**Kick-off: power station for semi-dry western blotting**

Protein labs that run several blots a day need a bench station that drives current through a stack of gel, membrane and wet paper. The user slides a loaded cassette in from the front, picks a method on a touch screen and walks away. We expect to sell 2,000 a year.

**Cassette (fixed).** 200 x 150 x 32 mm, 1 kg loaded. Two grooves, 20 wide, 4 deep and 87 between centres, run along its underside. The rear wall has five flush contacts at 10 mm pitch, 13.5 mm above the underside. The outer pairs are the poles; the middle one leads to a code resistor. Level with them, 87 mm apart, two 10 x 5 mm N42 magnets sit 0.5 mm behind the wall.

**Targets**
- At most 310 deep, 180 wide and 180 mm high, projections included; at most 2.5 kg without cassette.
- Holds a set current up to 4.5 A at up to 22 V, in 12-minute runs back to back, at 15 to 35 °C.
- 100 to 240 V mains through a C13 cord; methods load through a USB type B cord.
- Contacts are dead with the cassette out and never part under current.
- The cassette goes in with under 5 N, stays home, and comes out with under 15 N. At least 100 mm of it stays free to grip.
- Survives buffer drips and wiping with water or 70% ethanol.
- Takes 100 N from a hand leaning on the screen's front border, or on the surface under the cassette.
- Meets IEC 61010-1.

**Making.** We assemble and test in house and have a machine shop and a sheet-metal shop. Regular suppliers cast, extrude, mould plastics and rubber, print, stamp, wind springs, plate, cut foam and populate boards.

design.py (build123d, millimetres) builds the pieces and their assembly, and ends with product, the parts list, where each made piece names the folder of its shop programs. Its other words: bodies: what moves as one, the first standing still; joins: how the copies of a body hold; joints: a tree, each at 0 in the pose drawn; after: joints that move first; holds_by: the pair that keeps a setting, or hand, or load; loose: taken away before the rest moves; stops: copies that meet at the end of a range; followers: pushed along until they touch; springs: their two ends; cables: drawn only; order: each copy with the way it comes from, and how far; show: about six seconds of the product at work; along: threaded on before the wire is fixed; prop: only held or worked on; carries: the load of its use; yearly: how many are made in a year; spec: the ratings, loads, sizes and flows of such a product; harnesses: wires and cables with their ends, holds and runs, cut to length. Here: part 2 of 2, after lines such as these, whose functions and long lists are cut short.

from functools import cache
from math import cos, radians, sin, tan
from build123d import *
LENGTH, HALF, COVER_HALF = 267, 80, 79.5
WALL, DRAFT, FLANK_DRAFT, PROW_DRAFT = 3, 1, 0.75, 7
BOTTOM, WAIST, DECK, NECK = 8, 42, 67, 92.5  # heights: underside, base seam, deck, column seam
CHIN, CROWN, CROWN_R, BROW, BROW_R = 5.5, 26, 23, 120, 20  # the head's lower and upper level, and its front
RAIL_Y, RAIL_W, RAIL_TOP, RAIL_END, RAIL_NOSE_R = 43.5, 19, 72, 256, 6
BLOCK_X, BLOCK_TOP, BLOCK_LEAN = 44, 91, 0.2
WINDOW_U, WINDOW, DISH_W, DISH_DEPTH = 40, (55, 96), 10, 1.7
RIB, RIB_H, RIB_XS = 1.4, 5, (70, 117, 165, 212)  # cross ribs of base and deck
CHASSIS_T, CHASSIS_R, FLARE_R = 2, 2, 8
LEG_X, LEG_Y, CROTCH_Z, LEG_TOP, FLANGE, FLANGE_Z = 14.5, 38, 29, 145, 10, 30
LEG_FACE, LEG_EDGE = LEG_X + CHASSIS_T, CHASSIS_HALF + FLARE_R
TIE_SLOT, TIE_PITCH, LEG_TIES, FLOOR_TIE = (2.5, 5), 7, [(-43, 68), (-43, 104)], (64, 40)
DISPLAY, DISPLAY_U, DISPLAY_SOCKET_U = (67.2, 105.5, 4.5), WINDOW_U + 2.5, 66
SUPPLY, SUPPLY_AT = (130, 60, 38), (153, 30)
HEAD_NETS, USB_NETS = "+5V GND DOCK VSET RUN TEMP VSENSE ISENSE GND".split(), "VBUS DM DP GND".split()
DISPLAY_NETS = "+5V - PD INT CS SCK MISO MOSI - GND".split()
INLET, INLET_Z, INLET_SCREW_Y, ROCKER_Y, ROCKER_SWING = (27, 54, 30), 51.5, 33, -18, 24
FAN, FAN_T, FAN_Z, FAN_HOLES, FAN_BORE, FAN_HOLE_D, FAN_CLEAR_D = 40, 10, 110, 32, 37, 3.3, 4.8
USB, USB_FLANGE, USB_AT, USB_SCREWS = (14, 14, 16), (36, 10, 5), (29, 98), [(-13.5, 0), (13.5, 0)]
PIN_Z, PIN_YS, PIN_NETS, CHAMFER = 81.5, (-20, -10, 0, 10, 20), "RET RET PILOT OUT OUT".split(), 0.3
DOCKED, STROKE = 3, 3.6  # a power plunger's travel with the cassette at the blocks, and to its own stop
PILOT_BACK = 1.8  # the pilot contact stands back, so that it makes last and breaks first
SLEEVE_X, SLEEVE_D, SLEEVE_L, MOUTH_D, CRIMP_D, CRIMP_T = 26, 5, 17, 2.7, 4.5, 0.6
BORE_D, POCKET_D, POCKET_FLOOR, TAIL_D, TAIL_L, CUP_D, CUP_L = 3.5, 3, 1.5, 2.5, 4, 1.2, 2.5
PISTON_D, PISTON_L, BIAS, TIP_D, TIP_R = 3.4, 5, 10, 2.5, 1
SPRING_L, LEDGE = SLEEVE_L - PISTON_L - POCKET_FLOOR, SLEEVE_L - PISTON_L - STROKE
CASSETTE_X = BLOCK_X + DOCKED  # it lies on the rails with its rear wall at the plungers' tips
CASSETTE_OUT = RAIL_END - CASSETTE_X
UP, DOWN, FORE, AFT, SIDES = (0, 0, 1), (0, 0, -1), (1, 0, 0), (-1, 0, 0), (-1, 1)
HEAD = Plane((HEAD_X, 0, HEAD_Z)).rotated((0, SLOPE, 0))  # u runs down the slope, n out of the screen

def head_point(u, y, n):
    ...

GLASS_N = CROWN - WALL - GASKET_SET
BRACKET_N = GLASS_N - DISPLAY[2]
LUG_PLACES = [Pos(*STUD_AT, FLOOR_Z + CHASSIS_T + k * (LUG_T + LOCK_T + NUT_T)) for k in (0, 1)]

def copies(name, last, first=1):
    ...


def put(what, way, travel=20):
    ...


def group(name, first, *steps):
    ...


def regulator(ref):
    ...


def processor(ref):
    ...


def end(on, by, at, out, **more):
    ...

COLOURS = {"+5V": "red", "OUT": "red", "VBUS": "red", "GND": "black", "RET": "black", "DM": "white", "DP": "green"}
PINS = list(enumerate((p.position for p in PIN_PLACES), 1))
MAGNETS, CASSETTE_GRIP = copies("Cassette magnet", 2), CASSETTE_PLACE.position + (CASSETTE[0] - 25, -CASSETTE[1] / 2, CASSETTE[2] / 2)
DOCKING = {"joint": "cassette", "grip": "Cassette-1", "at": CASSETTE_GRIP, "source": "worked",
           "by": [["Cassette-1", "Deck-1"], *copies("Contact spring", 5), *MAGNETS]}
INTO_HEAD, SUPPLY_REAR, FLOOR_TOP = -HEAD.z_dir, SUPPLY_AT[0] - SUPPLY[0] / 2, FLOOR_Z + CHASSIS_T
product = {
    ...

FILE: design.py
    "joins": [
        # Inserts and slugs are heat-set, and the fasteners in sheet clinch themselves
        *[[part, host, "press"] for host, parts in {
            "Base-1": copies("Base insert", 8),
            "Deck-1": copies("Deck insert", 4) + copies("Throat insert", 2) + copies("Slug", 2),
            "Liner-1": copies("Liner insert", 2),
            "Hood-1": copies("Hood insert", 6) + copies("Short insert", 2),
            "Rear cover-1": copies("Cover insert", 2),
            "Chassis-1": copies("Clinch nut", 4) + copies("Regulator standoff", 4) + ["Earth stud-1"],
            "Screen bracket-1": copies("Clinch nut", 8, 5) + copies("Processor standoff", 4),
            "Contact carrier-1": copies("Carrier insert", 2)}.items() for part in parts],
        *[["Contact carrier-1", sleeve, "overmould"] for sleeve in copies("Contact sleeve", 5)],
        ["Gasket-1", "Hood-1", "glue"],
        ["Contact seal-1", "Contact carrier-1", "glue"],
        ["Thermal pad-1", "Heat sink-1", "glue"],  # only its own tack and the board's squeeze hold it
        *[[magnet, "Cassette-1", "glue"] for magnet in MAGNETS],
    ],
    "joints": [
        *[{"name": f"contact {k}", "type": "slide", "on": "station", "moves": f"plunger {k}", "at": p + (SLEEVE_L - PISTON_L / 2, 0),
           "axis": AFT, "range": [0, STROKE]} for k, p in PINS],
        {"name": "switch", "type": "hinge", "on": "station", "moves": "rocker", "at": (-1, ROCKER_Y, INLET_Z), "axis": (0, 1, 0),
         "range": [0, ROCKER_SWING], "holds_by": ["Rocker-1", "Power entry-1"]},
        {"name": "fan", "type": "hinge", "on": "station", "moves": "impeller", "at": (WALL + FAN_T / 2, 0, FAN_Z), "axis": FORE},
        {"name": "cassette", "type": "slide", "on": "station", "moves": "cassette", "at": (CASSETTE_X, 0, RAIL_TOP), "axis": FORE,
         "range": [-DOCKED, CASSETTE_OUT], "loose": True},
    ],
    "stops": [*[{"joint": f"contact {k}", "at": at, "between": [f"Plunger-{k}", f"Contact sleeve-{k}"]} for k, _ in PINS for at in (0, STROKE)],
              {"joint": "cassette", "at": -DOCKED, "between": ["Cassette-1", "Deck-1"]}],
    "followers": [{"joint": f"contact {k}", "between": [f"Plunger-{k}", "Cassette-1"], "toward": -1} for k, _ in PINS],
    "springs": [{"copy": f"Contact spring-{k}", "from": ["station", p + (POCKET_FLOOR, 0)],
                 "to": [f"plunger {k}", p + (POCKET_FLOOR + SPRING_L, 0)]} for k, p in PINS],
    "order": [
        {"put": ["Base-1"]},
        put(copies("Base insert", 4), DOWN), put(copies("Base insert", 8, 5), UP),
        put(copies("Foot", 4), DOWN), put(copies("Foot screw", 4), DOWN),
        group("chassis", "Chassis-1", put(copies("Clinch nut", 4), FORE), put(copies("Regulator standoff", 4) + ["Earth stud-1"], DOWN),
              put("Earth washer-1", UP), put("Earth nut-1", UP), put("Supply-1", UP), put(copies("Supply screw", 4), DOWN),
              put("Earth washer-2", UP), put("Earth nut-2", UP), put("Heat sink-1", UP), put("Thermal pad-1", UP),
              put("Regulator board-1", UP, 45), put(copies("Regulator screw", 4), UP)),
        put("@chassis", UP, 50), put(copies("Chassis screw", 4), UP),
        *[group(f"contact {k}", f"Plunger-{k}", put(f"Contact spring-{k}", AFT), put(f"Contact sleeve-{k}", AFT)) for k, _ in PINS],
        group("contacts", "Contact carrier-1", *[put(f"@contact {k}", AFT, 30) for k, _ in PINS],
              put(copies("Carrier insert", 2), AFT), put("Contact seal-1", AFT)),
        group("deck", "Deck-1", put(copies("Deck insert", 4), DOWN), put(copies("Throat insert", 2), AFT), put(copies("Slug", 2), AFT, 40),
              put("@contacts", FORE, 30), put(copies("Carrier screw", 2), AFT)),
        # The deck lies 80 forward while its lead is plugged from above; deck and head each slide back against the legs and drop onto a lip
        {"put": ["@deck"], "path": [(0, 0, 3), (80, 0, 0), (0, 0, 40)]},
        put(copies("Deck screw", 4), DOWN, 60), put(copies("Leg screw", 6, 5), AFT),
        group("bracket", "Screen bracket-1", put(copies("Clinch nut", 8, 5), FORE, 5), put(copies("Processor standoff", 4), HEAD.z_dir)),
        group("liner", "Liner-1", put(copies("Liner insert", 2), AFT)),
        group("head", "Hood-1", put(copies("Hood insert", 6) + copies("Short insert", 2), DOWN), put("Gasket-1", INTO_HEAD),
              put("Display-1", INTO_HEAD), put("@bracket", DOWN, 40), put(copies("Bracket screw", 4), DOWN),
              put("Processor board-1", DOWN, 40), put(copies("Processor screw", 4), INTO_HEAD, 10),
              put("@liner", DOWN, 60), put(copies("Hood screw", 4), DOWN)),
        {"put": ["@head"], "path": [(0, 0, 7), (20, 0, 0), (0, 0, 50)]},
        put(copies("Leg screw", 4) + copies("Leg screw", 8, 7), AFT),
        group("back", "Rear cover-1", put(copies("Cover insert", 2), AFT), put(["Power entry-1", "Rocker-1"], AFT, 40),
              put(copies("Entry screw", 2), AFT), put(["Fan-1", "Impeller-1"], FORE), put(copies("Fan screw", 4), AFT),
              put("USB socket-1", FORE), put(copies("USB screw", 2), AFT)),
        {"put": ["@back"], "path": [(-2, 0, -2), (-45, 0, 0)]},  # its lip hooks up under the hood
        put(copies("Cover screw", 4), AFT, 30),
        group("cassette", "Cassette-1", put(MAGNETS, AFT)), put("@cassette", FORE, LENGTH - BLOCK_X),
    ],
    "harnesses": [  # the rear cover's leads let it stand 90 off, and its earth lead is the last to come taut
        {"name": "Mains", "after": "Supply screw-1",
         "ends": {"entry": end("Power entry-1", "spade 4.8", (INLET[2], 10, INLET_Z + 2), FORE, row=(0, 1, 0), pitch=9),  # fully insulated
                  "supply": end("Supply-1", "JST VH 3", (SUPPLY_REAR, 44, 28), AFT, row=(0, 1, 0))},
         "holds": {"tie": {"tie": "Chassis-1", "at": (*FLOOR_TIE, FLOOR_TOP + 2.5), "along": FORE}},
         "runs": [{"via": ["entry", 135, (70, 10, 50), (72, 12, 30), (42, 22, 26), (46, 36, 23), "tie"], "cover": "sleeve"}, ["tie", 23, "supply"]],
         "wires": [["L", "entry.1", "supply.1", "0.5 mm2 brown", 2], ["N", "entry.2", "supply.3", "0.5 mm2 blue", 2]]},
        {"name": "Earth", "after": "Earth stud-1",
         "ends": {"entry": end("Power entry-1", "spade 4.8", (INLET[2], 20, INLET_Z - 9), FORE),
                  "stud": end("Earth stud-1", "ring M4", LUG_PLACES[0].position, (-0.6, -0.8, 0), row=UP)},
         "runs": [["entry", 165, (66, 30, 46), (58, 54, 50), (28, 48, 44), (26, 32, 28), "stud"]],
         "wires": [["PE", "entry.1", "stud.1", "0.75 mm2 green-yellow"]]},
        {"name": "Supply earth", "after": "Supply screw-1",
         "ends": {"supply": end("Supply-1", "spade 4.8", (SUPPLY_REAR, 54, 36), AFT),
                  "stud": end("Earth stud-1", "ring M4", LUG_PLACES[1].position, FORE, row=UP)},
         "runs": [["supply", 28, "stud"]],
         "wires": [["PE", "supply.1", "stud.1", "0.75 mm2 green-yellow"]]},
        {"name": "DC", "after": "Regulator screw-1",
         "ends": {"supply": end("Supply-1", "JST VH 2", (SUPPLY_REAR + 22, SUPPLY_AT[1] - SUPPLY[1] / 2, 47), (0, -1, 0), row=FORE),
                  "board": regulator("J1")},
         "runs": [["supply", 56, "board"]],
         "wires": [["+30V", "supply.1", "board.1", "AWG18 red", 5], ["GND", "supply.2", "board.2", "AWG18 black", 5]]},
        {"name": "Output", "after": "Carrier screw-1",
         "ends": {"board": regulator("J2") | {"after": "@deck"},
                  **{f"pin{k}": end(f"Contact sleeve-{k}", "solder", p - (TAIL_L, 0), AFT) for k, p in PINS}},
         "holds": {"tie": {"tie": "Chassis-1", "at": (LEG_X + CHASSIS_T / 2, 2.6 - LEG_Y, LEG_TIES[0][1]), "along": DOWN, "after": "Leg screw-5"}},
         "runs": [*[[f"pin{k}", 26 + 9 * k, "tie"] for k, _ in PINS], ["tie", 75, (24, -35, 46), (42, -30, 57), "board"]],
         "wires": [[net, f"board.{6 - k}", f"pin{k}.1", "AWG22 silicone " + COLOURS.get(net, "white"), 0.001 if net == "PILOT" else 2.5]
                   for k, net in enumerate(PIN_NETS, 1)]},
        {"name": "Head", "after": "Regulator screw-1",
         "ends": {"head": processor("J1") | {"after": "Leg screw-1"}, "board": regulator("J3")},
         "holds": {"tie": {"tie": "Chassis-1", "at": (LEG_FACE + 2.5, -LEG_Y - 2, LEG_TIES[1][1]), "along": DOWN}},
         "runs": [["head", 60, "tie"], {"via": ["tie", 108, (21, -42, 70), (32, -47, 56), (54, -51, 54), "board"], "cover": "braid"}],
         "wires": [[net, f"head.{k}", f"board.{k}", "AWG28 " + COLOURS.get(net, "grey"), 0.5 if net in COLOURS else 0.001]
                   for k, net in enumerate(HEAD_NETS, 1)]},
        {"name": "Fan", "after": "Leg screw-1",
         "ends": {"fan": end("Fan-1", "lead", (WALL + 6, FAN / 2, FAN_Z + 11), (0, 1, 0)), "head": processor("J3")},
         "runs": [["fan", 125, (9, 40, 108), (9, 56, 112), (9, 54, 128), (9, 24, 134), "head"]],
         "wires": [["+5V", "head.1", "fan.1", "AWG26 red", 0.2], ["FANRET", "head.2", "fan.2", "AWG26 black", 0.2]]},
        {"name": "USB", "after": "Leg screw-1",
         "ends": {"socket": end("USB socket-1", "lead", (WALL + 7, USB_AT[0] + USB[1] / 2, USB_AT[1]), (0, 1, 0)), "head": processor("J4")},
         "runs": [{"via": ["socket", 135, (9, 50, 86), (10, 36, 76), (22, 34, 96), (20, 31, 124), "head"], "cover": "twisted"}],
         "wires": [[net, f"head.{k}", f"socket.{k}", "AWG28 " + COLOURS[net], 0.01] for k, net in enumerate(USB_NETS, 1)]},
        {"name": "Screen", "after": "Processor screw-1",
         "ends": {"display": end("Display-1", "FFC 10", head_point(DISPLAY_SOCKET_U, 0, BRACKET_N - 1), -HEAD.x_dir, row=(0, 1, 0)),
                  "head": processor("J2")},
         "runs": [["display", 24, "head"]],
         "cables": [{"kind": "FFC 10-way 0.5 pitch", "from": "display", "to": "head",  # the sockets face each other: pin 1 meets pin 10
                     "cores": [[net, str(k), str(11 - k), "white", 0.2] for k, net in enumerate(DISPLAY_NETS, 1) if net != "-"]}]},
    ],
    "spec": {
        "size": [275, 2 * HALF, 160], "grams": 2200, "volts": 230, "watts": 170, "range_c": [15, 35],  # it takes 100 to 240 V
        "mates": [["Power entry-1", "IEC C14"]], "wetted": ["Deck-1", "Contact carrier-1", *copies("Slug", 2)],
        "meets": ["water", "ethanol"],  # also drips of transfer buffer
        "loads": [{"on": "Hood-1", "newtons": 100, "way": DOWN, "at": head_point(85, 0, CROWN)},
                  {"on": "Deck-1", "newtons": 100, "way": DOWN, "at": (RIB_XS[2], 0, DECK)}],
        "acts": [
            {"act": "plug in the mains cord", "mate": "IEC C13 plug", "at": (-3, 13, INLET_Z), "hold": "Hood-1", "by": ["Power entry-1", "socket springs"],
             "curve": [[0, 0], [5, 10], [8, 30], [17, 30]], "source": "usual"},
            {"act": "switch on", "joint": "switch", "from": 0, "to": ROCKER_SWING, "grip": "Rocker-1", "at": (-7, ROCKER_Y, INLET_Z + 6),
             "hold": "Base-1", "by": [["Rocker-1", "Power entry-1"]], "curve": [[0, 0], [8, 5], [12, 0], [18, -2], [24, 0]], "source": "usual"},
            {"act": "slide the cassette in", **DOCKING, "from": CASSETTE_OUT, "to": -DOCKED, "hold": "Base-1",  # the magnets draw it home
             "curve": [[CASSETTE_OUT, 3], [7, 2.9], [2, 2.2], [0.1, 0.7], [0, 3.8], [-PILOT_BACK, 1.9], [-DOCKED, -6.8]]},
            {"act": "tap the screen", "mate": "gloved finger", "at": head_point(WINDOW_U, 0, GLASS_N), "hold": "Base-1", "by": ["Display-1", "touch film"],
             "curve": [[0, 0], [0.1, 1]], "source": "usual"},
            {"act": "pull the cassette out", **DOCKING, "from": -DOCKED, "to": CASSETTE_OUT, "hold": "Hood-1",
             "curve": [[-DOCKED, 12.8], [-PILOT_BACK, 4.1], [0, 2.2], [0.1, 5.3], [2, 3.8], [7, 3.1], [CASSETTE_OUT, 3]]},
            {"act": "lift", "mate": "two hands", "grip": "Base-1", "at": (LENGTH / 2, -HALF, 25), "by": ["weight"], "curve": [[0, 22], [100, 22]], "source": "worked"},  # once tipping has peeled the feet loose
        ],
    },
    "carries": [{"on": ["Deck-1"], "newtons": 15}],
    "show": [
        {"move": {"switch": ROCKER_SWING}, "seconds": 0.5},
        {"light": True, "seconds": 1},
        {"move": {"cassette": -DOCKED}, "seconds": 1},
        {"move": {"fan": 2160}, "seconds": 2.5, "steady": True},
        {"move": {"cassette": CASSETTE_OUT}, "seconds": 1.5},
    ],
}
